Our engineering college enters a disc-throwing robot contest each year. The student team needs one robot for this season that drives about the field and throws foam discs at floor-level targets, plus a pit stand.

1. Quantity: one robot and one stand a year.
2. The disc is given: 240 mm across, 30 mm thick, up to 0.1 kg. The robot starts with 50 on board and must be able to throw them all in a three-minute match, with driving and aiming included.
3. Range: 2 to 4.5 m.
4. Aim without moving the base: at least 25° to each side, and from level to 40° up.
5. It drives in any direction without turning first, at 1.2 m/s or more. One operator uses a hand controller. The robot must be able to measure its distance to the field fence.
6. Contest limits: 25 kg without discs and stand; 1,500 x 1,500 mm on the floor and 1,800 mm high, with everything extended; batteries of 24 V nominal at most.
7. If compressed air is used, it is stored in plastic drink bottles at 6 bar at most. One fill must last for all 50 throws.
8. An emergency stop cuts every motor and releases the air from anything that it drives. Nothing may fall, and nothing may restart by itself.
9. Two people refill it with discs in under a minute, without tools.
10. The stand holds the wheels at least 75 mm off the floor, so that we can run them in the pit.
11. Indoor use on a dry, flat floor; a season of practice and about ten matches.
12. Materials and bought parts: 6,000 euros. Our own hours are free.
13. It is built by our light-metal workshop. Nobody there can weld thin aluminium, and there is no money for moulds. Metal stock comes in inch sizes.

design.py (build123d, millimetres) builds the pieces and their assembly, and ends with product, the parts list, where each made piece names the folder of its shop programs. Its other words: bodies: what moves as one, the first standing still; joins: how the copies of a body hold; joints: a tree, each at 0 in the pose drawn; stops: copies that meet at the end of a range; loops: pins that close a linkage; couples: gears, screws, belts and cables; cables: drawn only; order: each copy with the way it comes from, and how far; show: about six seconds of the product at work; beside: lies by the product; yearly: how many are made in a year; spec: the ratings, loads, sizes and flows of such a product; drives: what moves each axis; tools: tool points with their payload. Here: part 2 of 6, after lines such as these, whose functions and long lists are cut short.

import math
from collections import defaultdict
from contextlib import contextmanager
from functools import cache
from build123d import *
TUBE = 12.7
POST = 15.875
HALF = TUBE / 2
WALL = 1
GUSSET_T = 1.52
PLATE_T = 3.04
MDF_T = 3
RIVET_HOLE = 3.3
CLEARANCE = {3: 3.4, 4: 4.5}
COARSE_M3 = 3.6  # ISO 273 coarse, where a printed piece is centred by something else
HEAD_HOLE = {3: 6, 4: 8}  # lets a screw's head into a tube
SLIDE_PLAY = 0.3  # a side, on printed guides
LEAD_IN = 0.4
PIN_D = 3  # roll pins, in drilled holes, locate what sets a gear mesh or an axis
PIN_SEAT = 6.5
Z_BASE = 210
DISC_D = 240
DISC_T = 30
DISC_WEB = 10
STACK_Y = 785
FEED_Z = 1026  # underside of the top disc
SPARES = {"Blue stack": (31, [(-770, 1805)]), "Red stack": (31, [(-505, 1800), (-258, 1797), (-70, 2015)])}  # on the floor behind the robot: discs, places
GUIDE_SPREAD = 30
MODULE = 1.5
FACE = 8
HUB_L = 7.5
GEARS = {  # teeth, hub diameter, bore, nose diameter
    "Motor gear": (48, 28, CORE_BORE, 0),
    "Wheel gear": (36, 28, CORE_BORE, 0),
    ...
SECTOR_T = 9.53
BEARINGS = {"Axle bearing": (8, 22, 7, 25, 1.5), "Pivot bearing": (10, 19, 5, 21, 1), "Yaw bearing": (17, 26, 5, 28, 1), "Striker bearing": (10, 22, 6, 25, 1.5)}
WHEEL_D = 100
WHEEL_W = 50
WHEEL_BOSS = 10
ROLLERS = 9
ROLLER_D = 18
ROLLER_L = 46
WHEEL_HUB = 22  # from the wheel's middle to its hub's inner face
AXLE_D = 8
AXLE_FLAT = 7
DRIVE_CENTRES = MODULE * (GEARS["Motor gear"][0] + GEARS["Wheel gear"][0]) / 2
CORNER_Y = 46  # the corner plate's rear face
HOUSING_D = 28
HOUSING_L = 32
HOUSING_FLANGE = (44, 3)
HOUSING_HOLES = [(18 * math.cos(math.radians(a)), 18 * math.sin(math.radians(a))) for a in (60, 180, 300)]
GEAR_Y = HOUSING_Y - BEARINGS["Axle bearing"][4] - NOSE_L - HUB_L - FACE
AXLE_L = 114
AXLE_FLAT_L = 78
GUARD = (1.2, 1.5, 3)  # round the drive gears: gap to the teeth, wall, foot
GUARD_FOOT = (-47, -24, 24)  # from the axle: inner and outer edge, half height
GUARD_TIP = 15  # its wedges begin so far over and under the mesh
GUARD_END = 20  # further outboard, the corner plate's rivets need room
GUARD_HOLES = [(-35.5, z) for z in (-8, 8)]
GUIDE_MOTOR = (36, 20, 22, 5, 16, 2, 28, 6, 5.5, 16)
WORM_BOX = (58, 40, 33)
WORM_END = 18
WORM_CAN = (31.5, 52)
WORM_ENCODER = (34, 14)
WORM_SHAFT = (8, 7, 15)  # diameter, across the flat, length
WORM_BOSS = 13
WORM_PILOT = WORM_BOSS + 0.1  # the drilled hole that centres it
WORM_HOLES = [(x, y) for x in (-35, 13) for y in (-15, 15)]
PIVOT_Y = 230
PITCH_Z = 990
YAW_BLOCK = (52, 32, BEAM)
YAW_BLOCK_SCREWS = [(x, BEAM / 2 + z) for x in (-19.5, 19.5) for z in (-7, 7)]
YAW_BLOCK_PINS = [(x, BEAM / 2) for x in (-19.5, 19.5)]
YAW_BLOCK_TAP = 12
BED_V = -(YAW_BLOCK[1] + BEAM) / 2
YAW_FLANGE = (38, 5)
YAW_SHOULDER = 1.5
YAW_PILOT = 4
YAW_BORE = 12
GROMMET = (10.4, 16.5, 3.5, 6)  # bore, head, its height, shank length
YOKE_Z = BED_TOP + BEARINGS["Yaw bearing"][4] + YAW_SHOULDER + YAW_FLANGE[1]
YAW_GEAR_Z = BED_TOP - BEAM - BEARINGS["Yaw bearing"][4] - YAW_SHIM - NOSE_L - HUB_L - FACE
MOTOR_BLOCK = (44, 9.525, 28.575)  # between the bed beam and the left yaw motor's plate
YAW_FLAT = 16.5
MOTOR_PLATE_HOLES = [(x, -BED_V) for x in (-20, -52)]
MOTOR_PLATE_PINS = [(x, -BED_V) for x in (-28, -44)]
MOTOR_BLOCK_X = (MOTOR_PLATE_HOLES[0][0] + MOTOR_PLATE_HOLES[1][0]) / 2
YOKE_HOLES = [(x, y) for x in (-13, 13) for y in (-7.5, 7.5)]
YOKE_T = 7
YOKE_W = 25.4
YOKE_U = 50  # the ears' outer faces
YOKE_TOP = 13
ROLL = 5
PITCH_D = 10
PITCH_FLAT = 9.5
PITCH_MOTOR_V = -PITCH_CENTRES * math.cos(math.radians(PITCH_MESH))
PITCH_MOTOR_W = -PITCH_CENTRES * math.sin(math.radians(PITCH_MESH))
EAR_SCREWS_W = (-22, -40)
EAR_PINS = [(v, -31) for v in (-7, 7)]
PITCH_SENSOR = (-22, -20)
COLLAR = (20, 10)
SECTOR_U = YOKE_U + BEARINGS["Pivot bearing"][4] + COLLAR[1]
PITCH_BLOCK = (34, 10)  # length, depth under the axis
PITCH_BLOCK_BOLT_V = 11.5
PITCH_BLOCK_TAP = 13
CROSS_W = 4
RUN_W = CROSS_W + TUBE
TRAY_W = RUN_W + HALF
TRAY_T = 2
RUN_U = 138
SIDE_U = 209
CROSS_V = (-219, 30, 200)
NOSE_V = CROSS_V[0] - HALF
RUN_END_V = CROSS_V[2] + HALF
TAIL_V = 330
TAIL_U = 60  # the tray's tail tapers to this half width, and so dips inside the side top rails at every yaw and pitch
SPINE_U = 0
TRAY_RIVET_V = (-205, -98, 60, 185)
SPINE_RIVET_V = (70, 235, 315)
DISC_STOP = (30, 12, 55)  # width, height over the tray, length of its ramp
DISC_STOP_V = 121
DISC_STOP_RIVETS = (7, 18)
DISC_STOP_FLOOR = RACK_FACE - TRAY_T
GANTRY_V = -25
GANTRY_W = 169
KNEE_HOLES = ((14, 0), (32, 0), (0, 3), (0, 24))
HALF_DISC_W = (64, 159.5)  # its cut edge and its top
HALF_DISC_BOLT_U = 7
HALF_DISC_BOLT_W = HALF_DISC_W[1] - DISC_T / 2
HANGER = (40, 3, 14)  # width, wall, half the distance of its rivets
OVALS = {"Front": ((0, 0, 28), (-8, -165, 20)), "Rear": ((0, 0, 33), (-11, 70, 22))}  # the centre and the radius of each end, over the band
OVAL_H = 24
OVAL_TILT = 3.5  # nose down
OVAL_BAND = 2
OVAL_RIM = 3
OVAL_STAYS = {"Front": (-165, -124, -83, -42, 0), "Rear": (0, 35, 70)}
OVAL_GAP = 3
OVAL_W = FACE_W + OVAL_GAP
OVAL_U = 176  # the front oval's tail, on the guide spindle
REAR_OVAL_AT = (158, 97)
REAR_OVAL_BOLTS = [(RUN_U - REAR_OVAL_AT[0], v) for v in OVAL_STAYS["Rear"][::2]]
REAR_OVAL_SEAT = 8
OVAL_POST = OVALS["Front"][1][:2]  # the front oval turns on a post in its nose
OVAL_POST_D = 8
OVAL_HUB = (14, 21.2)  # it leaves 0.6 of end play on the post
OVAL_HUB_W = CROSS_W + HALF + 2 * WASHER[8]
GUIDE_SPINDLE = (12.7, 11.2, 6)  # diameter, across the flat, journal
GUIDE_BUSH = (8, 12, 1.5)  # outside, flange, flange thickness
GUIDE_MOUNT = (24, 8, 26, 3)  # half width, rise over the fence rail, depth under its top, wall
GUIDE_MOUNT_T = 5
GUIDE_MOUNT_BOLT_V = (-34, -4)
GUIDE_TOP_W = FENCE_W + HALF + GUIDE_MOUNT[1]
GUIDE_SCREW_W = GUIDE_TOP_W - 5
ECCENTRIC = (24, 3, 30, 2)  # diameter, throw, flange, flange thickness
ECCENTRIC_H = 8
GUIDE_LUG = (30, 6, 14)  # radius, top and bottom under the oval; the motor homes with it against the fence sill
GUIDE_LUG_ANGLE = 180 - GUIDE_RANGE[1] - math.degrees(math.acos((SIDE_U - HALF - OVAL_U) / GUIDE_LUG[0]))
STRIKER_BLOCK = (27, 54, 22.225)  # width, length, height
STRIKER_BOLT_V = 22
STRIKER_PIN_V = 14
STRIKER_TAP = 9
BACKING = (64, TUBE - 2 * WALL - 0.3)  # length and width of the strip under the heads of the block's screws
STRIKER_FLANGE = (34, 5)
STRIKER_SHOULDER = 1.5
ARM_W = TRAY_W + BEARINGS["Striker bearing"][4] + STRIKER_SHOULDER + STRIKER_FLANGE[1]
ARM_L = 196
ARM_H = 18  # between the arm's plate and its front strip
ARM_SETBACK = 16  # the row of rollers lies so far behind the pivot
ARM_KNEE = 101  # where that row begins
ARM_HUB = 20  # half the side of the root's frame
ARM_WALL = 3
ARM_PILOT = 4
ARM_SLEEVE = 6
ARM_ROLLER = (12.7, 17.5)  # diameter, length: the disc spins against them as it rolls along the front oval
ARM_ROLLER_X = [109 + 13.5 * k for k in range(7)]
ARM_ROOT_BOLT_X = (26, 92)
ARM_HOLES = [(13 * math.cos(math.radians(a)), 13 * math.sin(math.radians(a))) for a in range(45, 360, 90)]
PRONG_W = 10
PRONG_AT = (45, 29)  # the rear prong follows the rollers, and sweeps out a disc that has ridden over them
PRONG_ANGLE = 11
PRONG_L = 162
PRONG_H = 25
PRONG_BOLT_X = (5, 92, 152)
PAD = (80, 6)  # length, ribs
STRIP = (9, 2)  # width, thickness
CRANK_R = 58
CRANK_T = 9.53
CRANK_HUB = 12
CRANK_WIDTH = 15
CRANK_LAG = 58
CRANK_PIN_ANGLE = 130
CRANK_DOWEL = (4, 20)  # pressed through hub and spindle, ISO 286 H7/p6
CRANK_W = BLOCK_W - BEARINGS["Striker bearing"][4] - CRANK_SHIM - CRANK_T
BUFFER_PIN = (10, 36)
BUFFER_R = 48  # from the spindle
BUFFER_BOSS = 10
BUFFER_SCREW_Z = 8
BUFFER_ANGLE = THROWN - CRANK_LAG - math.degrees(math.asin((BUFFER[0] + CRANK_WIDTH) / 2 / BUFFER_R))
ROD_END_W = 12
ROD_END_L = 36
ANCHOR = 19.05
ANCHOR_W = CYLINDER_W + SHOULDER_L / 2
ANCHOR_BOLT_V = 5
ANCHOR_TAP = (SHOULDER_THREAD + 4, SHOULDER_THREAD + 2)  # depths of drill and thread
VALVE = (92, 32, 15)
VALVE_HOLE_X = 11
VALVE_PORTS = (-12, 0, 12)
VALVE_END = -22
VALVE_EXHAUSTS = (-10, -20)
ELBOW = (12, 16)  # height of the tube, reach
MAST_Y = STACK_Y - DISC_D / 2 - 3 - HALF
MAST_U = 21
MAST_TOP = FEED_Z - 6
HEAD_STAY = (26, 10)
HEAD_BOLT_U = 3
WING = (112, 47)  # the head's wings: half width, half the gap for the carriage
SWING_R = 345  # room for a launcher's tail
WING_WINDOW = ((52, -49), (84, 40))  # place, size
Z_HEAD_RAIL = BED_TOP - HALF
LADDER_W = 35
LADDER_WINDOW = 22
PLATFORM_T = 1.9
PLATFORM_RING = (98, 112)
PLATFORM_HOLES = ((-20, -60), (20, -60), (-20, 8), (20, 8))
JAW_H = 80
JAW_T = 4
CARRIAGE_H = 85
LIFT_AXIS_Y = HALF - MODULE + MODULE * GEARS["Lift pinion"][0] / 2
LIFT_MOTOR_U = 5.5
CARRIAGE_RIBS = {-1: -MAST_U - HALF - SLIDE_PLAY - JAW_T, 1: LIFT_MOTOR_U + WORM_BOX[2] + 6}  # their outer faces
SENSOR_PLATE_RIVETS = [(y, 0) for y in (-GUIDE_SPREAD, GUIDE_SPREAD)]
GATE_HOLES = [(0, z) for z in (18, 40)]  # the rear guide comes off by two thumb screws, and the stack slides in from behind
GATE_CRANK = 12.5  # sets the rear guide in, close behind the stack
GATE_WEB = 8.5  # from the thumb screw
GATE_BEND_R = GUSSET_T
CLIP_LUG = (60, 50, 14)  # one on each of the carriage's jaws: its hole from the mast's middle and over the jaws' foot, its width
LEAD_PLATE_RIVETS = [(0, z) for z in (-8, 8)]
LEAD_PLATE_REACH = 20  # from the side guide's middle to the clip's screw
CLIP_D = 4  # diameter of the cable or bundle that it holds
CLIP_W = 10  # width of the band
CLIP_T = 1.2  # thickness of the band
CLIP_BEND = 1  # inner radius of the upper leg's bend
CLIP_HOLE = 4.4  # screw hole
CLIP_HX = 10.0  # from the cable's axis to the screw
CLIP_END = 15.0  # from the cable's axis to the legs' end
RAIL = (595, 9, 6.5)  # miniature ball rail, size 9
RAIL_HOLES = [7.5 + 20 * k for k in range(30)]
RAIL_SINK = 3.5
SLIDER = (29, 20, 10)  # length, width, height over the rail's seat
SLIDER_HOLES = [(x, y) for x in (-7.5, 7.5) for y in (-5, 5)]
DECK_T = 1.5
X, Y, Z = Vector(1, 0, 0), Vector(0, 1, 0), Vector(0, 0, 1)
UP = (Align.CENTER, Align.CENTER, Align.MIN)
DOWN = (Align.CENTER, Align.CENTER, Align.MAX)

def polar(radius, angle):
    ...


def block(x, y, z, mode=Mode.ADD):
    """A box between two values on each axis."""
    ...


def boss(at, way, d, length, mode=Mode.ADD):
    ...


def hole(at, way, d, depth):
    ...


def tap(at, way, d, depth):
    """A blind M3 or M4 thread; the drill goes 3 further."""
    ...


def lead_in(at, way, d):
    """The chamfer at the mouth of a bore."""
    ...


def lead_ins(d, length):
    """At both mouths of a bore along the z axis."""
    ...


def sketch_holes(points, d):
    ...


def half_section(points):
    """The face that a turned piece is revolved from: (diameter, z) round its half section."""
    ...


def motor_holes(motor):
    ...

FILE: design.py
def make_gear_guard():
    """It stands on the corner plate, with the axle on the z axis. Two wedges fill the run-ins over and under the mesh; the rest rings the gears."""
    (gap, wall, foot), (left, right, half), top = GUARD, GUARD_FOOT, CORNER_Y - PLATE_T - GEAR_Y
    rings = [(x, MODULE * (GEARS[gear][0] + 2) / 2 + gap) for x, gear in ((-DRIVE_CENTRES, "Motor gear"), (0, "Wheel gear"))]
    deep = FACE + 1.3  # behind the rings, the gears' set screws stay within reach
    with BuildPart() as guard:
        with BuildSketch():
            with Locations((-DRIVE_CENTRES / 2, 0)):
                Rectangle(36, 2 * half)
                Rectangle(36, 2 * GUARD_TIP, mode=Mode.SUBTRACT)
            for x, r in rings:
                sketch_holes([(x, 0)], 2 * r)
        extrude(amount=top)
        with BuildSketch(Plane.XY.offset(top - deep)):
            for x, r in rings:
                with Locations((x, 0)):
                    Circle(r + wall)
            for x, r in rings:
                sketch_holes([(x, 0)], 2 * r)
            with Locations((-DRIVE_CENTRES / 2, 0)):
                Rectangle(36, 2 * GUARD_TIP, mode=Mode.SUBTRACT)
            with Locations((GUARD_END, 0)):
                Rectangle(DRIVE_CENTRES, 2 * DRIVE_CENTRES, align=(Align.MIN, Align.CENTER), mode=Mode.SUBTRACT)
        extrude(amount=deep)
        block((left, right), (-half, half), (0, foot))
        for x, y in GUARD_HOLES:
            hole((x, y, 0), Z, CLEARANCE[3], foot)
    return guard.part


def axle_housing_section():
    bore, (flange, thick) = BEARINGS["Axle bearing"][1], HOUSING_FLANGE
    return [(bore + 2 * LEAD_IN, 0), (flange, 0), (flange, thick), (HOUSING_D, thick), (HOUSING_D, HOUSING_L - LEAD_IN), (HOUSING_D - 2 * LEAD_IN, HOUSING_L), (bore + 2 * LEAD_IN, HOUSING_L), (bore, HOUSING_L - LEAD_IN), (bore, LEAD_IN)]


def make_axle_housing():
    section = half_section(axle_housing_section())
    with BuildPart() as housing:
        revolve(section, Axis.Z)
        for x, y in HOUSING_HOLES:
            hole((x, y, 0), Z, CLEARANCE[3], HOUSING_FLANGE[1])
    return housing.part


def axle_section():
    return [(0, -2), (11, -2), (11, 0), (AXLE_D, 0), (AXLE_D, AXLE_L - LEAD_IN), (AXLE_D - 2 * LEAD_IN, AXLE_L), (0, AXLE_L)]


def make_axle():
    section = half_section(axle_section())
    with BuildPart() as axle:
        revolve(section, Axis.Z)
        block((AXLE_FLAT - AXLE_D / 2, AXLE_D), (-AXLE_D, AXLE_D), (AXLE_L - AXLE_FLAT_L, AXLE_L), Mode.SUBTRACT)
    return axle.part


def roller_places(hand):
    return [Rot(0, 0, 360 * k / ROLLERS) * Pos((WHEEL_D - ROLLER_D) / 2, 0, 0) * Rot(45 * hand, 0, 0) for k in range(ROLLERS)]


def mecanum_core(hand):
    """Hub, two steel side plates with a tab for each roller end, and the roller screws."""
    hub = half_section([(AXLE_D, -WHEEL_HUB), (30, -WHEEL_HUB), (30, -20.5), (66, -20.5), (66, -19), (26, -19), (26, 19), (66, 19), (66, 20.5), (30, 20.5), (30, WHEEL_HUB), (20, WHEEL_HUB), (20, WHEEL_W / 2 + WHEEL_BOSS), (AXLE_D, WHEEL_W / 2 + WHEEL_BOSS)])
    with BuildPart() as tabs:
        for side in (-1, 1):
            with BuildSketch(Plane.XY.offset(side * (ROLLER_L / 2 + 0.2))):
                SlotCenterPoint((-7, 0), (0, 0), 11)
            extrude(amount=side * 1.5)
            with BuildSketch(Plane.XY.offset(side * (ROLLER_L / 2 + 1.7))):
                RegularPolygon(3, 6)
            extrude(amount=side * 2.2)
        Cylinder(1.5, ROLLER_L + 1)
    with BuildPart() as core:
        revolve(hub, Axis.Z)
        add([place * tabs.part for place in roller_places(hand)])
        hole((0, 0, (WHEEL_W + WHEEL_BOSS) / 2), X, 4, 10)  # M4 set screw
    return core.part


def mecanum_rollers(hand):
    with BuildPart() as roller:
        with BuildSketch(Plane.XZ):
            with BuildLine():
                Polyline((5.7, -ROLLER_L / 2), (1.6, -ROLLER_L / 2), (1.6, ROLLER_L / 2), (5.7, ROLLER_L / 2))
                ThreePointArc((5.7, ROLLER_L / 2), (ROLLER_D / 2, 0), (5.7, -ROLLER_L / 2))
            make_face()
        revolve(axis=Axis.Z)
    with BuildPart() as rollers:
        add([place * roller.part for place in roller_places(hand)])
    return rollers.part


def planetary_motor(sizes):
    d, gearbox, can, encoder, pilot, pilot_h, _, shaft, _, _ = sizes
    with BuildPart() as motor:
        Cylinder(d / 2, gearbox, align=DOWN)
        chamfer(motor.edges().filter_by(GeomType.CIRCLE), 0.5)
        boss((0, 0, -gearbox), -Z, d - 0.6, can)
        boss((0, 0, -gearbox - can), -Z, 0.85 * d, encoder)
        boss((0, 0, 0), Z, pilot, pilot_h)
        hole((0, 0, pilot_h), -Z, shaft + 0.1, pilot_h + 7)
        for x, y in motor_holes(sizes):
            hole((x, y, 0), -Z, 3, 7)
    return motor.part


def motor_shaft(d, flat, length, inside=6.9):
    with BuildPart() as shaft:
        boss((0, 0, -inside), Z, d, length + inside)
        chamfer(shaft.edges().group_by(Axis.Z)[-1], LEAD_IN)
        block((flat - d / 2, d), (-d, d), (3.5, length), Mode.SUBTRACT)
    return shaft.part


def make_worm_motor():
    """The mounting face lies on z = 0, the motor toward -x."""
    length, width, height = WORM_BOX
    with BuildPart() as motor:
        block((WORM_END - length, WORM_END), (-width / 2, width / 2), (-height, 0))
        fillet(motor.edges().filter_by(Axis.Z), 3)
        boss((WORM_END - length, 0, -height / 2), -X, *WORM_CAN)
        boss((0, 0, 0), Z, WORM_BOSS, 1)
        hole((0, 0, 1), -Z, WORM_SHAFT[0] + 0.1, 26)
        for x, y in WORM_HOLES:
            hole((x, y, 0), -Z, 4, 6)
    return motor.part


def make_worm_encoder():
    with BuildPart() as cap:
        boss((WORM_END - WORM_BOX[0] - WORM_CAN[1], 0, -WORM_BOX[2] / 2), -X, *WORM_ENCODER)
        fillet(cap.faces().sort_by(Axis.X)[0].edges(), 2)
    return cap.part


def bearing_ring(kind, outer):
    """The flange stands on z = 0, the seat lies under it."""
    bore, outside, width, flange, thick = BEARINGS[kind]
    split = bore + 0.32 * (outside - bore)
    with BuildPart() as ring:
        boss((0, 0, thick), -Z, outside if outer else split, width)
        if outer:
            boss((0, 0, 0), Z, flange, thick)
        hole((0, 0, thick), -Z, split + 0.1 if outer else bore, width)
        with Locations((0, 0, thick - width / 2)):  # the row of balls, and its race
            Cylinder(split / 2 + 1 + 0.05 * outer, width / 3 + 0.06 * outer, mode=Mode.SUBTRACT if outer else Mode.ADD)
        hole((0, 0, thick), -Z, bore, width)
    return ring.part


# ======================================================================== Yaw and pitch
def make_yaw_block():
    length, width, height = YAW_BLOCK
    with BuildPart() as part:
        with BuildSketch() as outline:
            Rectangle(length, width)
            fillet(outline.vertices().group_by(Axis.Y)[-1], 12)
            sketch_holes([(0, 0)], BEARINGS["Yaw bearing"][1])
        extrude(amount=height)
        for x, z in YAW_BLOCK_SCREWS:
            tap((x, -width / 2, z), Y, 4, YAW_BLOCK_TAP)
        for x, z in YAW_BLOCK_PINS:
            hole((x, -width / 2, z), Y, PIN_D, PIN_SEAT + 1)
        lead_ins(BEARINGS["Yaw bearing"][1], height)
    return part.part


def make_motor_block():
    """It lies in the motor plate's frame, on z = 0."""
    length, width, height = MOTOR_BLOCK
    with BuildPart() as part:
        with BuildSketch():
            with Locations((MOTOR_BLOCK_X, -BED_V)):
                Rectangle(length, width)
            sketch_holes(MOTOR_PLATE_HOLES, CLEARANCE[4])
            sketch_holes(MOTOR_PLATE_PINS, PIN_D)
        extrude(amount=height)
    return part.part


def yaw_spindle_section():
    """Upside down: the yoke's seat lies on z = 0."""
    d, (flange, thick), length = BEARINGS["Yaw bearing"][0], YAW_FLANGE, YOKE_Z - YAW_GEAR_Z
    pilot = d - 0.05
    return [(YAW_BORE, -YAW_PILOT), (pilot - 2 * LEAD_IN, -YAW_PILOT), (pilot, LEAD_IN - YAW_PILOT), (pilot, 0), (flange, 0), (flange, thick), (19.5, thick), (19.5, thick + YAW_SHOULDER),
            (d, thick + YAW_SHOULDER), (d, length - LEAD_IN), (d - 2 * LEAD_IN, length), (YAW_BORE, length)]


def make_yaw_spindle():
    section, length, d = half_section(yaw_spindle_section()), YOKE_Z - YAW_GEAR_Z, BEARINGS["Yaw bearing"][0]
    with BuildPart() as spindle:
        revolve(section, Axis.Z)
        block((YAW_FLAT - d / 2, d), (-d, d), (length - FACE - HUB_L, length), Mode.SUBTRACT)
        for x, y in YOKE_HOLES:
            hole((y, x, 0), Z, 3, YAW_FLANGE[1])  # M3
    return spindle.part


def make_grommet():
    """It lines an end of the yaw spindle's bore; its head stands on z = 0."""
    bore, head, high, shank = GROMMET
    section = half_section([(bore, -shank), (YAW_BORE, -shank), (YAW_BORE, 0), (head, 0), (head, high), (bore, high)])
    with BuildPart() as grommet:
        revolve(section, Axis.Z)
        fillet(grommet.edges().group_by(Axis.Z)[-1], 1.2)
    return grommet.part


def make_motor_plate():
    """The motor's shaft lies on the origin."""
    top = MOTOR_PLATE_HOLES[0][1] + 7
    with BuildPart() as plate:
        with BuildSketch() as outline:
            Polygon((-42, -21.5), (19.5, -21.5), (19.5, 21.5), (0, 21.5), (-12, top), (-59, top), (-59, 20), (-42, 3), align=None)
            fillet(outline.vertices(), 4)
            sketch_holes([(0, 0)], WORM_PILOT)
            sketch_holes(WORM_HOLES + MOTOR_PLATE_HOLES, CLEARANCE[4])
            sketch_holes(MOTOR_PLATE_PINS, PIN_D)
        extrude(amount=PLATE_T)
    return plate.part


def rolled(u, w):
    """A point of the rolled pitch frame, as x and z from the pitch axis."""
    c, s = polar(1, ROLL)
    return u * c + w * s, w * c - u * s


def make_yoke():
    """The pitch axis crosses the z axis at half the yoke's width; y is up. The ears lean by the tray's roll."""
    foot = YOKE_Z - PITCH_Z
    c, s = polar(1, ROLL)

    def ear_at(u, z):
        return rolled(u, (z + u * s) / c)

    inner = YOKE_U - YOKE_T
    with BuildPart() as yoke:
        with BuildSketch() as outline:
            Polygon(ear_at(-YOKE_U, foot), ear_at(YOKE_U, foot), rolled(YOKE_U, YOKE_TOP), rolled(inner, YOKE_TOP), ear_at(inner, foot + YOKE_T),
                    ear_at(-inner, foot + YOKE_T), rolled(-inner, YOKE_TOP), rolled(-YOKE_U, YOKE_TOP), align=None)
            fillet(outline.vertices().filter_by_position(Axis.Y, foot - 1, foot + YOKE_T + 1), 7)
        extrude(amount=YOKE_W)
        hole((*rolled(YOKE_U, 0), YOKE_W / 2), rolled(-1, 0), BEARINGS["Pivot bearing"][1], 2 * YOKE_U)
        hole((0, foot, YOKE_W / 2), Y, BEARINGS["Yaw bearing"][0], YOKE_T)
        for x, y in YOKE_HOLES:
            hole((x, foot, YOKE_W / 2 + y), Y, CLEARANCE[3], YOKE_T)
        for w in EAR_SCREWS_W:
            hole((*rolled(YOKE_U, w), YOKE_W / 2), rolled(-1, 0), 4, YOKE_T)  # M4
        for v, w in EAR_PINS:
            hole((*rolled(YOKE_U, w), YOKE_W / 2 + v), rolled(-1, 0), PIN_D, YOKE_T)
        for ear in (-1, 1):
            lead_in((*rolled(ear * YOKE_U, 0), YOKE_W / 2), rolled(-ear, 0), BEARINGS["Pivot bearing"][1])
        lead_in((0, foot, YOKE_W / 2), Y, BEARINGS["Yaw bearing"][0])
    return yoke.part


def make_pitch_plate():
    """The pitch axis lies on the origin; x is v and y is w."""
    v, w = PITCH_MOTOR_V, PITCH_MOTOR_W
    with BuildPart() as plate:
        with BuildSketch() as outline:
            Polygon((v - 42, w - 22), (YOKE_W / 2, w - 22), (YOKE_W / 2, -14), (-18, -14), (-30, w + 22), (v - 42, w + 22), align=None)
            fillet(outline.vertices(), 4)
            sketch_holes([(v, w)], WORM_PILOT)
            sketch_holes([(v + x, w + y) for x, y in WORM_HOLES] + [(0, y) for y in EAR_SCREWS_W], CLEARANCE[4])
            sketch_holes([PITCH_SENSOR], 3)  # M3
            sketch_holes(EAR_PINS, PIN_D)
        extrude(amount=PLATE_T)
    return plate.part


def make_pitch_shaft():
    """Ground hollow shaft, sold cut to length with three flats."""
    flat = PITCH_FLAT - PITCH_D / 2
    with BuildPart() as shaft:
        Cylinder(PITCH_D / 2, 2 * RUN_U + TUBE)
        chamfer(shaft.edges().filter_by(GeomType.CIRCLE), LEAD_IN)
        Cylinder(3, 2 * RUN_U + TUBE, mode=Mode.SUBTRACT)
        for side in (-1, 1):
            block((-PITCH_D, PITCH_D), (-PITCH_D, -flat), (side * RUN_U - 4, side * RUN_U + 4), Mode.SUBTRACT)
        block((flat, PITCH_D), (-PITCH_D, PITCH_D), (SECTOR_U, SECTOR_U + SECTOR_T), Mode.SUBTRACT)
    return shaft.part


def make_pitch_block():
    (length, under), top = PITCH_BLOCK, RUN_W - HALF
    with BuildPart() as part:
        with BuildSketch() as outline:
            Polygon((-length / 2, -under), (length / 2, -under), (length / 2, top), (-length / 2, top), align=None)
            fillet(outline.vertices(), 1.5)
            sketch_holes([(0, 0)], PITCH_D)
        extrude(amount=TUBE)
        for side in (-1, 1):
            hole((side * PITCH_BLOCK_BOLT_V, top, HALF), -Y, 2.5, top + under)
            hole((side * PITCH_BLOCK_BOLT_V, top, HALF), -Y, 3, PITCH_BLOCK_TAP)  # M3
        hole((0, -under, HALF), Y, 5, under)  # M5 set screw
        lead_ins(PITCH_D, TUBE)
    return part.part


def make_collar():
    with BuildPart() as collar:
        boss((0, 0, 0), Z, 12.5, 1)
        boss((0, 0, 1), Z, COLLAR[0], COLLAR[1] - 1)
        hole((0, 0, 0), Z, PITCH_D, COLLAR[1])
        hole((0, 0, (COLLAR[1] + 1) / 2), X, 4, COLLAR[0])
    return collar.part


# ======================================================================== Launcher
TRAY_RIVETS = [(u, v) for u in (-RUN_U, RUN_U) for v in TRAY_RIVET_V] + [(SPINE_U, v) for v in SPINE_RIVET_V]
STOP_RIVETS = [(SPINE_U, DISC_STOP_V + v) for v in DISC_STOP_RIVETS]
PITCH_BOLTS = [(u, v) for u in (-RUN_U, RUN_U) for v in (-PITCH_BLOCK_BOLT_V, PITCH_BLOCK_BOLT_V)]
OVAL_BOLTS = [(REAR_OVAL_AT[0] + u, REAR_OVAL_AT[1] + v) for u, v in REAR_OVAL_BOLTS]
BUFFER_AT = polar(BUFFER_R, BUFFER_ANGLE)


def make_tray():
    edge = RUN_U + HALF
    with BuildPart() as tray:
        with BuildSketch() as outline:
            Polygon((-edge, NOSE_V), (edge, NOSE_V), (edge, RUN_END_V), (TAIL_U, TAIL_V), (-TAIL_U, TAIL_V), (-edge, RUN_END_V), align=None)
            fillet(outline.vertices(), 3)
            sketch_holes(TRAY_RIVETS + STOP_RIVETS, RIVET_HOLE)
            sketch_holes(OVAL_BOLTS, CLEARANCE[3])
            sketch_holes(PITCH_BOLTS, HEAD_HOLE[3])
        extrude(amount=TRAY_T)
    return tray.part


def make_disc_stop():
    """A disc is pushed over its ramp, and leans on its lip, on y = 0, when the tray is raised."""
    width, lip, ramp = DISC_STOP
    with BuildPart() as stop:
        with BuildSketch(Plane.YZ):
            Polygon((0, 0), (ramp, 0), (ramp, 1), (3, lip), (0, lip), align=None)
        extrude(amount=width / 2, both=True)
        for y in DISC_STOP_RIVETS:
            hole((0, y, 0), Z, CLEARANCE[3], lip)
            hole((0, y, DISC_STOP_FLOOR), Z, 8, lip)
    return stop.part


def make_striker_block():
    """The spindle lies on the z axis; a horn carries the buffer's pin."""
    (width, length, height), (x, y) = STRIKER_BLOCK, BUFFER_AT
    left, front = x - BUFFER_BOSS, y - BUFFER_BOSS
    with BuildPart() as part:
        with BuildSketch() as outline:
            Polygon((left, front), (x + BUFFER_BOSS, front), (width / 2, -length / 2), (width / 2, length / 2), (-width / 2, length / 2), (-width / 2, 0), (left, y + BUFFER_BOSS), align=None)
            fillet(outline.vertices().filter_by(lambda v: v.X < 0), 7)
            sketch_holes([(0, 0)], BEARINGS["Striker bearing"][1])
            sketch_holes([BUFFER_AT], BUFFER_PIN[0])
        extrude(amount=height)
        for side in (-1, 1):
            tap((width / 2, side * STRIKER_BOLT_V, height - HALF), -X, 3, STRIKER_TAP)
            hole((width / 2, side * STRIKER_PIN_V, height - HALF), -X, PIN_D, PIN_SEAT + 1)
        lead_ins(BEARINGS["Striker bearing"][1], height)
        hole((x, y, BUFFER_SCREW_Z), -X, 4, width)  # M4 set screw
    return part.part


def make_backing_strip():
    """It lies in the runner behind the striker block, and takes the pull of the block's screws to the tube's corners."""
    with BuildPart() as strip:
        with BuildSketch():
            RectangleRounded(*BACKING, 3)
            sketch_holes([(side * v, 0) for side in (-1, 1) for v in (STRIKER_PIN_V, STRIKER_BOLT_V)], CLEARANCE[3])
        extrude(amount=PLATE_T)
    return strip.part


def striker_spindle_section():
    """Upside down: the arm's seat lies on z = 0."""
    d, (flange, thick), length = BEARINGS["Striker bearing"][0], STRIKER_FLANGE, ARM_W - CRANK_W
    return [(0, -ARM_PILOT), (d - 2 * LEAD_IN, -ARM_PILOT), (d, LEAD_IN - ARM_PILOT), (d, 0), (flange, 0), (flange, thick), (12.5, thick), (12.5, thick + STRIKER_SHOULDER),
            (d, thick + STRIKER_SHOULDER), (d, length - LEAD_IN), (d - 2 * LEAD_IN, length), (0, length)]


def make_striker_spindle():
    section, across = half_section(striker_spindle_section()), Vector(polar(1, CRANK_LAG - CRANK_PIN_ANGLE))
    with BuildPart() as spindle:
        revolve(section, Axis.Z)
        for x, y in ARM_HOLES:
            hole((x, -y, 0), Z, 3, STRIKER_FLANGE[1])  # M3
        hole(Z * (ARM_W - CRANK_W - CRANK_T / 2) - across * CRANK_HUB, across, CRANK_DOWEL[0], 2 * CRANK_HUB)
    return spindle.part


def make_crank():
    across = Vector(polar(1, CRANK_PIN_ANGLE))
    with BuildPart() as crank:
        with BuildSketch() as outline:
            SlotCenterPoint((CRANK_R / 2, 0), (CRANK_R, 0), CRANK_WIDTH)
            Circle(CRANK_HUB)
            fillet([v for v in outline.vertices() if abs(math.hypot(v.X, v.Y) - CRANK_HUB) < 0.01], 2)
            sketch_holes([(0, 0)], BEARINGS["Striker bearing"][0])
            sketch_holes([(CRANK_R, 0)], 6)  # M6
        extrude(amount=CRANK_T)
        hole(Z * CRANK_T / 2 + across * CRANK_HUB, -across, CRANK_DOWEL[0], 2 * CRANK_HUB + 3)
        lead_ins(BEARINGS["Striker bearing"][0], CRANK_T)
    return crank.part


def make_anchor():
    with BuildPart() as anchor:
        Box(ANCHOR, ANCHOR, TRAY_W - ANCHOR_W, align=UP)
        fillet(anchor.edges().filter_by(Axis.Z).sort_by_distance((-ANCHOR, -ANCHOR, 0))[0], 8)  # room for the cylinder's end cap
        hole((0, 0, 0), Z, 5, ANCHOR_TAP[0])
        hole((0, 0, 0), Z, 6, ANCHOR_TAP[1])  # M6
        for side in (-1, 1):
            tap((ANCHOR / 2, side * ANCHOR_BOLT_V, RUN_W - ANCHOR_W), -X, 3, STRIKER_TAP - 1)
            tap((side * ANCHOR_BOLT_V, ANCHOR / 2, CROSS_W - ANCHOR_W), -Y, 3, STRIKER_TAP - 1)
    return anchor.part


PRONG_PLACE = Pos(*PRONG_AT) * Rot(0, 0, PRONG_ANGLE)
FRONT_PRONG_BOLTS = [(x, ARM_SETBACK) for x in (*ARM_ROOT_BOLT_X, *ARM_ROLLER_X)]


def on_prong(along, across=0):
    """A point of the rear prong, in the arm's frame."""
    return tuple((PRONG_PLACE * Pos(along, across)).position)[:2]


REAR_PRONG_BOLTS = [on_prong(x) for x in PRONG_BOLT_X]


def make_striker_arm():
    """The forked plate; its front prong runs along x."""
    half, crotch = PRONG_W / 2, 16
    front, back = ARM_SETBACK - half, ARM_SETBACK + half
    with BuildPart() as arm:
        with BuildSketch() as outline:
            Polygon((-ARM_HUB, -ARM_HUB), (ARM_HUB, -ARM_HUB), (ARM_HUB, -half), (ARM_KNEE, front), (ARM_L, front), (ARM_L, back), (on_prong(crotch, -half)[0], back), on_prong(crotch, -half),
                    on_prong(PRONG_L, -half), on_prong(PRONG_L, half), on_prong(0, half), (0, ARM_HUB), (-ARM_HUB, ARM_HUB), align=None)
            fillet(outline.vertices(), 2.5)
            sketch_holes([(0, 0)], BEARINGS["Striker bearing"][0] + SLIDE_PLAY)
            sketch_holes(ARM_HOLES, CLEARANCE[3])
            sketch_holes(FRONT_PRONG_BOLTS + REAR_PRONG_BOLTS, 3)  # M3
        extrude(amount=PLATE_T)
    return arm.part


def make_arm_root():
    """An open frame round the hub's screws, and a bar that carries the front strip out to the rollers."""
    inner, half = ARM_HUB - ARM_WALL, STRIP[0] / 2
    with BuildPart() as root:
        with BuildSketch():
            RectangleRounded(2 * ARM_HUB, 2 * ARM_HUB, 2.5)
            Polygon((inner, -half), (ARM_KNEE, ARM_SETBACK - half), (ARM_KNEE, ARM_HUB), (inner, ARM_HUB), align=None)
            RectangleRounded(2 * inner, 2 * inner, 2, mode=Mode.SUBTRACT)
        extrude(amount=ARM_H)
        for way in (-X, -Y, Y):
            with BuildSketch(Plane((0, 0, ARM_H / 2), x_dir=Z.cross(way), z_dir=way)):
                RectangleRounded(2 * inner - 6, ARM_H - 2 * ARM_WALL, 2)
            extrude(amount=ARM_HUB, mode=Mode.SUBTRACT)
        for x in ARM_ROOT_BOLT_X:
            hole((x, ARM_SETBACK, 0), Z, CLEARANCE[3], ARM_H)
    return root.part


def arm_roller_section():
    (d, length), bore = ARM_ROLLER, ARM_SLEEVE + 0.2
    return [(bore, 0), (d, 0), (d, length - 1), (d - 2, length), (bore, length)]


def make_arm_roller():
    section = half_section(arm_roller_section())
    with BuildPart() as roller:
        revolve(section, Axis.Z)
    return roller.part


def make_arm_pad():
    """It lies in the rear prong's frame."""
    length, ribs = PAD
    with BuildPart() as pad:
        with BuildSketch():
            with Locations((PRONG_L - length / 2, 0)):
                RectangleRounded(length, PRONG_W, 2.5)
                with GridLocations(length / ribs, PRONG_W, ribs - 1, 2):
                    Circle(1.2, mode=Mode.SUBTRACT)
                SlotOverall(length - 36, 4, mode=Mode.SUBTRACT)
            sketch_holes([(x, 0) for x in PRONG_BOLT_X[1:]], CLEARANCE[3])
        extrude(amount=PRONG_H)
    return pad.part


def arm_strip(bolts, end):
    """It ties the tops of a prong's screws."""
    width, thick = STRIP
    with BuildPart() as strip:
        with BuildSketch():
            with Locations((end, 0)):
                RectangleRounded(end - bolts[0] + 5, width, 2, align=(Align.MAX, Align.CENTER))
            sketch_holes([(x, 0) for x in bolts], CLEARANCE[3])
        extrude(amount=thick)
    return strip.part


def make_front_strip():
    return arm_strip([x for x, _ in FRONT_PRONG_BOLTS], ARM_L)


def make_arm_strip():
    return arm_strip(PRONG_BOLT_X, PRONG_L)


OVAL_PLANE = Plane.XY.rotated((OVAL_TILT, 0, 0))


def oval_face(which, inset):
    """Two arcs and their tangents, so far inside the band's face."""
    (a, ra), (b, rb) = ((Vector(x, y), r - inset) for x, y, r in OVALS[which])
    along = (b - a).normalized()
    left, right = (along.rotate(Axis.Z, side * math.degrees(math.acos((ra - rb) / (b - a).length))) for side in (1, -1))
    with BuildSketch() as face:
        with BuildLine():
            ThreePointArc(a + left * ra, a - along * ra, a + right * ra)
            Line(a + right * ra, b + right * rb)
            ThreePointArc(b + right * rb, b + along * rb, b + left * rb)
            Line(b + left * rb, a + left * ra)
        make_face()
    return face.sketch

def oval_cage(which):
    """Two thin rims on stays; the band is stretched round them, and ties cross the lower one."""
    outer, inner = oval_face(which, OVAL_BAND), oval_face(which, OVAL_BAND + OVAL_RIM)
    with BuildPart() as cage:
        for z in (0, OVAL_H - OVAL_RIM):
            with BuildSketch(OVAL_PLANE.offset(z)):
                add(outer)
                add(inner, mode=Mode.SUBTRACT)
            extrude(amount=OVAL_RIM)
        for height in (OVAL_RIM, OVAL_H):
            with BuildSketch(OVAL_PLANE):
                with Locations(*[(0, y) for y in OVAL_STAYS[which]]):
                    Rectangle(DISC_D, OVAL_RIM)
                add(outer, mode=Mode.INTERSECT)
                if height == OVAL_H:
                    add(inner, mode=Mode.SUBTRACT)
            extrude(amount=height)
    return cage.part


def make_front_oval():
    """Its nose turns on a post; the eccentric runs in the slot in its tail."""
    cage, (cam, throw, _, _), hub = oval_cage("Front"), ECCENTRIC, (*OVAL_POST, OVAL_HUB_W - OVAL_W)
    with BuildPart() as oval:
        add(cage)
        with BuildSketch(OVAL_PLANE):
            with Locations(OVAL_POST):
                Circle(OVALS["Front"][1][2] - OVAL_BAND - 1)
        extrude(amount=OVAL_RIM)
        boss(hub, Z, *OVAL_HUB)
        hole(hub, Z, OVAL_POST_D + 2 * SLIDE_PLAY, OVAL_HUB[1])
        boss((0, 0, 0), Z, 2 * (OVALS["Front"][0][2] - OVAL_BAND - 1), ECCENTRIC_H)
        hole((0, 0, 0), -Z, ECCENTRIC[2] + 4 * throw, OVAL_RIM)
        with BuildSketch():
            with Locations((0, throw / 2)):
                SlotOverall(cam + throw + 4, cam + 2 * SLIDE_PLAY, rotation=90)
        extrude(amount=ECCENTRIC_H, mode=Mode.SUBTRACT)
    return oval.part


def make_rear_oval():
    """Two feet stand on the tray, over the right runner."""
    cage = oval_cage("Rear")
    with BuildPart() as oval:
        add(cage)
        for x, y in REAR_OVAL_BOLTS:
            block((x - 10, x + 5), (y - 5, y + 5), (-OVAL_GAP, REAR_OVAL_SEAT))
            hole((x, y, -OVAL_GAP), Z, CLEARANCE[3], OVAL_GAP + REAR_OVAL_SEAT)
    return oval.part


def make_eccentric():
    """Its bore has the guide spindle's flat; its flange, under z = 0, carries the oval's tail; its lug ends its turn each way."""
    (cam, throw, flange, thick), (d, flat, _), (lug, top, low) = ECCENTRIC, GUIDE_SPINDLE, GUIDE_LUG
    with BuildPart() as eccentric:
        boss((0, throw, 0), Z, cam, ECCENTRIC_H)
        chamfer(eccentric.edges().group_by(Axis.Z)[-1], LEAD_IN)
        boss((0, throw, 0), -Z, flange, thick)
        boss((0, 0, 0), -Z, d + 5, low)
        with BuildSketch(Plane.XY.offset(-low)):
            Circle(lug)
            Polygon((0, 0), polar(3 * lug, 180 - GUIDE_LUG_ANGLE), polar(3 * lug, 180 + GUIDE_LUG_ANGLE), align=None, mode=Mode.INTERSECT)
        extrude(amount=low - top)
        with BuildSketch(Plane.XY.offset(-low)):
            Circle(d / 2 + 0.1)
            with Locations((flat + 0.1, 0)):
                Rectangle(d, d, mode=Mode.SUBTRACT)
        extrude(amount=ECCENTRIC_H + low, mode=Mode.SUBTRACT)
    return eccentric.part


def oval_band(which):
    outer, inner = oval_face(which, 0), oval_face(which, OVAL_BAND)
    with BuildPart() as band:
        with BuildSketch():
            add(outer)
            add(inner, mode=Mode.SUBTRACT)
        extrude(amount=OVAL_H)
    return band.part


def guide_spindle_section():
    """Upside down: the motor's end lies on z = 0."""
    d, _, journal = GUIDE_SPINDLE
    shoulder, length, journal = GUIDE_TOP_W - CROSS_W - HALF - GUIDE_BUSH[2] - 0.2, GUIDE_TOP_W - CROSS_W + HALF, journal - 0.06
    return [(0, 14), (GUIDE_MOTOR[7], 14), (GUIDE_MOTOR[7], 0), (d, 0), (d, shoulder), (journal, shoulder), (journal, length - LEAD_IN), (journal - 2 * LEAD_IN, length), (0, length)]


def make_guide_spindle():
    section, (d, flat, _) = half_section(guide_spindle_section()), GUIDE_SPINDLE
    with BuildPart() as spindle:
        revolve(section, Axis.Z)
        block((flat - d / 2, d), (-d, d), (GUIDE_TOP_W - OVAL_W - ECCENTRIC_H, GUIDE_TOP_W), Mode.SUBTRACT)
        hole((0, 0, GUIDE_TOP_W - GUIDE_SCREW_W), -X, 3, d)  # M3 set screw
    return spindle.part


def make_guide_mount():
    """The motor's axis lies on the origin, the fence rail's top on z = 0. A socket at its front end keeps the half disc's post upright."""
    (half, rise, deep, wall), rail, post = GUIDE_MOUNT, SIDE_U - OVAL_U, GANTRY_V - CROSS_V[1]
    top, flank, socket = rise + GUIDE_MOUNT_T, rail - HALF - 0.2, HALF + 0.15
    with BuildPart() as mount:
        block((2 - half, rail + HALF), (-half, half), (-deep, top))
        fillet(mount.edges().filter_by(Axis.Z), 2)
        block((-half, flank - wall), (wall - half, half - wall), (-deep, rise), Mode.SUBTRACT)
        block((flank - wall, rail + HALF), (post, -half + wall), (-deep, top))
        block((rail - TUBE - socket - wall, rail + HALF), (post - socket - wall, post + socket + wall), (-deep, top))
        block((flank, rail + TUBE), (post - TUBE, half), (-deep, 0), Mode.SUBTRACT)
        block((rail - TUBE - socket, rail - TUBE + socket), (post - socket, post + socket), (-deep, top), Mode.SUBTRACT)
        for y in GUIDE_MOUNT_BOLT_V:
            hole((rail, y, 0), Z, COARSE_M3, top)
            hole((rail, y, GUIDE_MOUNT_T), Z, 7, top)
        hole((0, 0, rise), Z, GUIDE_MOTOR[4] + 0.6, GUIDE_MOUNT_T)
        for x, y in motor_holes(GUIDE_MOTOR):
            hole((x, y, rise), Z, COARSE_M3, GUIDE_MOUNT_T)
    return mount.part


def make_knee_plate():
    """It lies behind the post and the arm."""
    long, short = KNEE_HOLES[1][0] + HALF, KNEE_HOLES[3][1] + HALF
    with BuildPart() as plate:
        with BuildSketch() as outline:
            Polygon((-HALF, -HALF), (long, -HALF), (long, HALF), (HALF, HALF), (HALF, short), (-HALF, short), align=None)
            fillet(outline.vertices(), 3)
            sketch_holes(KNEE_HOLES, RIVET_HOLE)
        extrude(amount=GUSSET_T)
    return plate.part


def make_disc_hanger():
    """A channel round the arm, whose middle is the x axis; the half disc is bolted to its apron."""
    (width, wall, rivet), bolt = HANGER, HALF_DISC_BOLT_W - GANTRY_W
    with BuildPart() as hanger:
        block((-width / 2, width / 2), (-HALF - wall, HALF + wall), (-HALF - wall, HALF - 1))
        block((-width / 2, width / 2), (0, DISC_T / 2), (-HALF - wall, -HALF))
        block((-width / 2, width / 2), (DISC_T / 2, DISC_T / 2 + wall), (bolt - 8, -HALF))
        block((-width, width), (-HALF, HALF + SLIDE_PLAY), (-HALF, HALF), Mode.SUBTRACT)
        for side in (-1, 1):
            hole((side * rivet, -HALF, 0), -Y, CLEARANCE[3], wall)
            hole((side * HALF_DISC_BOLT_U, DISC_T / 2, bolt), Y, CLEARANCE[3], wall)
    return hanger.part


def disc_section():
    """A round rim under a flat top."""
    rim = (DISC_D - DISC_T) / 2
    with BuildSketch(Plane.XZ) as section:
        with Locations((rim, DISC_T / 2)):
            Circle(DISC_T / 2)
        with Locations((rim / 2, DISC_T - DISC_WEB / 2)):
            Rectangle(rim, DISC_WEB)
    return section.sketch


def make_disc():
    section = disc_section()
    with BuildPart() as disc:
        revolve(section, Axis.Z)
    return disc.part


def disc_stack(piece):
    """Spare discs, each rim on the one below; drawn as one."""
    count, rim = SPARES[piece][0], (DISC_D - DISC_T) / 2
    with BuildPart() as stack:
        with BuildSketch(Plane.XZ):
            Rectangle(rim + 3, count * DISC_T, align=Align.MIN)
            with Locations(*[(rim, (k + 0.5) * DISC_T) for k in range(count)]):
                Circle(DISC_T / 2 - 0.1)
        revolve(axis=Axis.Z)
    return stack.part


def make_half_disc():
    """A game disc cut across; it hangs over the tray and knocks down a disc that jumps."""
    rim = (DISC_D - DISC_T) / 2
    section = disc_section()
    with BuildPart() as disc:
        revolve(section, Axis.Z)
        block((-DISC_D, DISC_D), (-DISC_D, HALF_DISC_W[0] - HALF_DISC_BOLT_W + rim), (-1, DISC_T + 1), Mode.SUBTRACT)
        for side in (-1, 1):
            hole((side * HALF_DISC_BOLT_U, rim, -1), Z, 6, DISC_T + 2)  # for the spacers
    return disc.part


def make_disc_clamp():
    with BuildPart() as clamp:
        with BuildSketch():
            with Locations((0, -4)):
                RectangleRounded(26, 36, 3)
            sketch_holes([(side * HALF_DISC_BOLT_U, 0) for side in (-1, 1)], CLEARANCE[3])
        extrude(amount=DECK_T)
    return clamp.part


def cylinder_ports(sizes):
    return -sizes[4] / 2, sizes[11] - sizes[10] + sizes[4] / 2


def cylinder_barrel(sizes):
    """The nose's shoulder lies on z = 0; the ports face +y."""
    bore, _, barrel, cap, cap_l, nose, nose_l, rod, _, _, pivot, eye, eye_w, pin, port = sizes
    end = eye - pivot
    with BuildPart() as body:
        boss((0, 0, 0), -Z, cap, cap_l)
        boss((0, 0, end), Z, cap, cap_l)
        chamfer(body.edges().filter_by(GeomType.CIRCLE), 0.5)
        boss((0, 0, -cap_l), -Z, barrel, -end - 2 * cap_l)
        boss((0, 0, 0), Z, nose, nose_l)
        block((-eye_w / 2, eye_w / 2), (-eye + 1, eye - 1), (-pivot, end))
        boss((-eye_w / 2, 0, -pivot), X, 2 * eye - 2, eye_w)
        hole((-eye_w / 2, 0, -pivot), X, pin + 0.05, eye_w)
        hole((0, 0, -cap_l), -Z, bore, -end - 2 * cap_l)
        hole((0, 0, nose_l), -Z, rod + 0.1, nose_l + cap_l)
        for z in cylinder_ports(sizes):
            hole((0, cap / 2, z), -Y, port, 5.5)
    return body.part


def cylinder_rod(sizes):
    """Drawn fully in."""
    bore, stroke, _, _, cap_l, _, _, rod, stand, thread, pivot, eye, _, _, _ = sizes
    low = eye - pivot + cap_l + 0.1
    with BuildPart() as piston:
        boss((0, 0, low), Z, bore - 0.2, -cap_l - stroke - low - 0.1)
        boss((0, 0, low), Z, rod, stand + thread - low)
    return piston.part


def make_rod_end():
    """The eye lies on the origin, its pin along x; the shank points to -z."""
    with BuildPart() as end:
        boss((-4.5, 0, 0), X, 22, 9)
        boss((-ROD_END_W / 2, 0, 0), X, 10.5, ROD_END_W)
        boss((0, 0, -8), -Z, 12.5, ROD_END_L - 8)
        hole((0, 0, -ROD_END_L), Z, 8, ROD_END_L / 2)
        hole((-ROD_END_W / 2, 0, 0), X, 8.05, ROD_END_W)
    return end.part


def elbow(thread, size, needle=False):
    """Push-in elbow, plain or with a flow control's needle; the tube leaves along +x."""
    with BuildPart() as fitting:
        boss((0, 0, 0), -Z, thread, 4.5)
        with BuildSketch():
            RegularPolygon(size / 2, 6, major_radius=False)
        extrude(amount=4)
        boss((0, 0, 4), Z, size, 14)
        boss((0, 0, ELBOW[0]), X, size - 1, ELBOW[1])
        hole((ELBOW[1], 0, ELBOW[0]), -X, 6, 10)
        if needle:
            boss((0, 0, 18), Z, 3, 6)
            boss((0, 0, 24), Z, 6, 3)
    return fitting.part


def reed_switch(barrel):
    """Its clip springs over the barrel from +y."""
    with BuildPart() as switch:
        Cylinder(barrel / 2 + 0.6, 6)
        block((-3, 3), (barrel / 2 - 1, barrel / 2 + 5), (-10, 10))
        Cylinder(barrel / 2, 20, mode=Mode.SUBTRACT)
        block((0.6 - barrel / 2, barrel / 2 - 0.6), (-barrel, 0), (-3, 3), Mode.SUBTRACT)
    return switch.part


def make_valve():
    """The screw holes lie on y = 0, the ports face -y."""
    length, height, thick = VALVE
    with BuildPart() as valve:
        block((VALVE_END, VALVE_END + length), (6 - height, 6), (0, thick))
        fillet(valve.edges().filter_by(Axis.Z), 1.5)
        for x in VALVE_PORTS:
            boss((x, 6 - height, thick / 2), -Y, 10, 6)
            hole((x, -height, thick / 2), Y, 6, 10)
        for side in (-1, 1):
            hole((side * VALVE_HOLE_X, 0, 0), Z, 3.2, thick)
        for y in VALVE_EXHAUSTS:
            hole((VALVE_END, y, thick / 2), X, 5, 5)  # M5
    return valve.part


def make_throttle():
    with BuildPart() as throttle:
        boss((0, 0, 0), -Z, 5, 4)
        with BuildSketch():
            RegularPolygon(4, 6, major_radius=False)
        extrude(amount=4)
        boss((0, 0, 4), Z, 7, 7)
        boss((0, 0, 11), Z, 3, 5)
    return throttle.part


# ======================================================================== Lift and transfer
def make_ladder():
    """One arched window a disc; z = 0 is its rear face, y = 0 the mast's bolts."""
    top = Z_HEAD_RAIL - Z_BASE
    with BuildPart() as ladder:
        with BuildSketch():
            RectangleRounded(2 * MAST_U + TUBE, TUBE, 2)
            with Locations((0, top / 2 + 6)):
                RectangleRounded(LADDER_W, top + 12, 2)
            with Locations(*[(0, (k + 1) * DISC_T) for k in range(int(top / DISC_T) - 1)]):
                Circle(LADDER_WINDOW / 2, mode=Mode.SUBTRACT)
                Rectangle(LADDER_WINDOW, LADDER_WINDOW / 2, align=(Align.CENTER, Align.MAX), mode=Mode.SUBTRACT)
            sketch_holes([(-MAST_U, 0), (MAST_U, 0)], CLEARANCE[3])
            sketch_holes([(HEAD_BOLT_U, top)], CLEARANCE[4])
        extrude(amount=MDF_T)
    return ladder.part


def make_mast_head():
    """It holds back the second disc; its wings carry the top one from the stack to the tray."""
    (width, thick), plug = HEAD_STAY, HALF - WALL - 0.15
    rear, ((x, y), window) = -HALF - MDF_T, WING_WINDOW
    with BuildPart() as head:
        with BuildSketch() as wings:
            Rectangle(2 * WING[0], DISC_D)
            with Locations((0, HALF)):
                Rectangle(2 * WING[1], DISC_D, align=(Align.CENTER, Align.MIN), mode=Mode.SUBTRACT)
            sketch_holes([(0, STACK_Y - MAST_Y)], DISC_D + 6)
            sketch_holes([(0, PIVOT_Y - MAST_Y)], 2 * SWING_R)
            fillet(wings.vertices().filter_by(lambda v: abs(v.X) > WING[0] - 1), 3)
            with Locations((-x, y), (x, y)):
                RectangleRounded(*window, 8, mode=Mode.SUBTRACT)
        extrude(amount=FEED_Z - MAST_TOP - 1)
        block((-80, 80), (rear - thick, rear - thick / 2), (-8, 0))
        block((-width / 2, width / 2), (rear - thick, rear), (Z_HEAD_RAIL - MAST_TOP - 10, 0))
        for u in (-MAST_U, MAST_U):
            block((u - plug, u + plug), (-plug, plug), (-15, 0))
        hole((HEAD_BOLT_U, rear, Z_HEAD_RAIL - MAST_TOP), -Y, CLEARANCE[4], thick)
    return head.part


def make_carriage():
    """The mast's middle lies on the z axis. It serves both lanes: the inboard lug takes the lead's clip."""
    out, deep, reach = MAST_U + HALF + SLIDE_PLAY, HALF + SLIDE_PLAY, STACK_Y - MAST_Y + 18
    (left, right), (lug_u, lug_z, lug_w) = CARRIAGE_RIBS.values(), CLIP_LUG
    with BuildPart() as carriage:
        for side in (-1, 1):
            block((side * (LADDER_W / 2 + 1.5), side * (out + JAW_T)), (-deep - JAW_T, deep + JAW_T - 0.5), (0, JAW_H))
        with BuildSketch(Plane.XZ):
            with Locations((0, lug_z)):
                RectangleRounded(2 * (lug_u + CLIP_HX), lug_w, 2)
            sketch_holes([(-lug_u, lug_z), (lug_u, lug_z)], CLEARANCE[4])
        extrude(amount=JAW_T / 2, both=True)
        block((-out, out), (-deep, deep), (0, JAW_H), Mode.SUBTRACT)
        for z in ((0, 8), (JAW_H - 8, CARRIAGE_H)):
            block((left, right), (deep + 1, deep + 8), z)
        block((left, right), (deep + 1, reach), (JAW_H + 1, CARRIAGE_H))
        for x in (left, right - JAW_T):
            with BuildSketch(Plane.YZ.offset(x)):
                Polygon((deep + 1, 0), (deep + 14, 0), (reach, JAW_H - 5), (reach, JAW_H + 1), (reach - 12, JAW_H + 1), (deep + 1, 8), align=None)
            extrude(amount=JAW_T)
        web = LIFT_MOTOR_U - PLATE_T
        block((web - JAW_T, web), (LIFT_AXIS_Y + 12, LIFT_AXIS_Y + 62), (JAW_H / 2 + 22, JAW_H + 1))
        for x, y in MOTOR_PLATE_HOLES:
            hole((web, LIFT_AXIS_Y - x, JAW_H / 2 + y), -X, CLEARANCE[4], JAW_T)
        for x, y in PLATFORM_HOLES:
            hole((x, STACK_Y - MAST_Y + y, CARRIAGE_H), -Z, CLEARANCE[3], JAW_T)
    return carriage.part


def make_platform():
    inner, outer = PLATFORM_RING
    with BuildPart() as platform:
        with BuildSketch():
            Circle(outer)
            Circle(inner, mode=Mode.SUBTRACT)
            for x, _ in PLATFORM_HOLES[:2]:
                with Locations((x, 0)):
                    Rectangle(12, inner + outer - 8)
            with Locations((0, PLATFORM_HOLES[2][1])):
                Rectangle(inner + outer - 4, 12)
            sketch_holes(PLATFORM_HOLES, CLEARANCE[3])
        extrude(amount=PLATFORM_T)
    return platform.part


def make_sensor_plate():
    """It is riveted across the backs of two side guides, and holds a sensor between them, behind their guiding faces."""
    with BuildPart() as plate:
        with BuildSketch():
            RectangleRounded(2 * GUIDE_SPREAD + TUBE, TUBE, 3)
            sketch_holes(SENSOR_PLATE_RIVETS, RIVET_HOLE)
            sketch_holes([(0, 0)], 3)  # M3
        extrude(amount=PLATE_T)
    return plate.part


def make_lead_plate():
    """It is riveted to the back of a side guide, and holds the fixed end of the lift's lead before it, clear of the stack."""
    high, reach, wide = LEAD_PLATE_RIVETS[1][1] + HALF, LEAD_PLATE_REACH + CLIP_HX, CLIP_LUG[2] / 2
    with BuildPart() as plate:
        with BuildSketch() as outline:
            Polygon((-HALF, -high), (HALF, -high), (reach, -wide), (reach, wide), (HALF, high), (-HALF, high), align=None)
            fillet(outline.vertices(), 3)
            sketch_holes(LEAD_PLATE_RIVETS, RIVET_HOLE)
            sketch_holes([(LEAD_PLATE_REACH, 0)], CLEARANCE[4])
        extrude(amount=GUSSET_T)
    return plate.part


def make_clip_band():
    r, b = CLIP_D / 2 + CLIP_T / 2, CLIP_BEND + CLIP_T / 2  # to the middle of the band: the loop, the upper leg's bend
    zl, zu = r + CLIP_T / 2, 1.5 * CLIP_T + 0.2
    fall = math.asin((zl - zu - b) / (r + b))
    xb = (r + b) * math.cos(fall)
    deg = math.degrees(fall)
    with BuildPart() as band:
        with BuildLine(Plane.XZ) as path:
            Line((CLIP_END, CLIP_T / 2), (0, CLIP_T / 2))
            CenterArc((0, zl), r, -90, -270 - deg)
            CenterArc((xb, zu + b), b, 180 - deg, 90 + deg)
            Line((xb, zu), (CLIP_END, zu))
        with BuildSketch(Plane(origin=(CLIP_END, 0, CLIP_T / 2), x_dir=(0, 1, 0), z_dir=(-1, 0, 0))):
            Rectangle(CLIP_W, CLIP_T)
        sweep(path=path.line)
        with Locations((CLIP_HX, 0)):
            Cylinder(CLIP_HOLE / 2, 10, mode=Mode.SUBTRACT)
        fillet(band.edges().filter_by(Axis.Z).group_by(Axis.X)[-1], 0.4 * CLIP_W)  # the legs' rounded ends
    return band.part


def gate_outline(longer=0):
    """The flat blank is longer by what its crank takes up."""
    with BuildSketch() as outline:
        SlotCenterPoint((0, (GATE_HOLES[1][1] + longer) / 2), (0, 0), POST)
        sketch_holes([(x, y + longer) for x, y in GATE_HOLES], RIVET_HOLE)
        sketch_holes([(0, 0)], CLEARANCE[4])
    return outline.sketch


def make_gate_plate():
    """A cranked strap; the thumb screw lies on the origin."""
    outline, far, end = gate_outline(), GATE_WEB + GUSSET_T, GATE_HOLES[1][1] + POST
    inside, outside = [(GATE_WEB, 0), (far, GUSSET_T - GATE_CRANK)], [(GATE_WEB, -GATE_CRANK), (far, GUSSET_T)]
    with BuildPart() as plate:
        with BuildSketch(Plane.YZ) as section:
            Polygon((-POST, 0), inside[0], outside[0], (end, -GATE_CRANK), (end, GUSSET_T - GATE_CRANK), inside[1], outside[1], (-POST, GUSSET_T), align=None)
            for corners, radius in ((inside, GATE_BEND_R), (outside, GATE_BEND_R + GUSSET_T)):
                fillet([section.vertices().sort_by_distance(corner)[0] for corner in corners], radius)
        extrude(amount=POST, both=True)
        extrude(outline, amount=2 * GATE_CRANK, both=True, mode=Mode.INTERSECT)
    return plate.part


def make_rail():
    """Its seat lies on z = 0, and it runs along x."""
    length, width, height = RAIL
    with BuildPart() as rail:
        block((0, length), (-width / 2, width / 2), (0, height))
        for side in (-1, 1):
            block((0, length), (side * (width / 2 - 0.8), side * width), (3.5, 5), Mode.SUBTRACT)
        with Locations(*[(x, 0, height) for x in RAIL_HOLES]):
            CounterBoreHole(1.75, 3, RAIL_SINK, height)
    return rail.part


def make_slider():
    length, width, height = SLIDER
    with BuildPart() as slider:
        block((-length / 2, length / 2), (-width / 2, width / 2), (2, height))
        block((-length, length), (-RAIL[1] / 2 - 0.05, RAIL[1] / 2 + 0.05), (0, RAIL[2] + 0.1), Mode.SUBTRACT)
        for side in (-1, 1):
            block((-length / 2, length / 2), (side * (RAIL[1] / 2 - 0.7), side * (RAIL[1] / 2 + 1)), (3.6, 4.9))  # the rows of balls
        for y, x in SLIDER_HOLES:
            hole((x, y, height), -Z, 3, 3.8)
    return slider.part
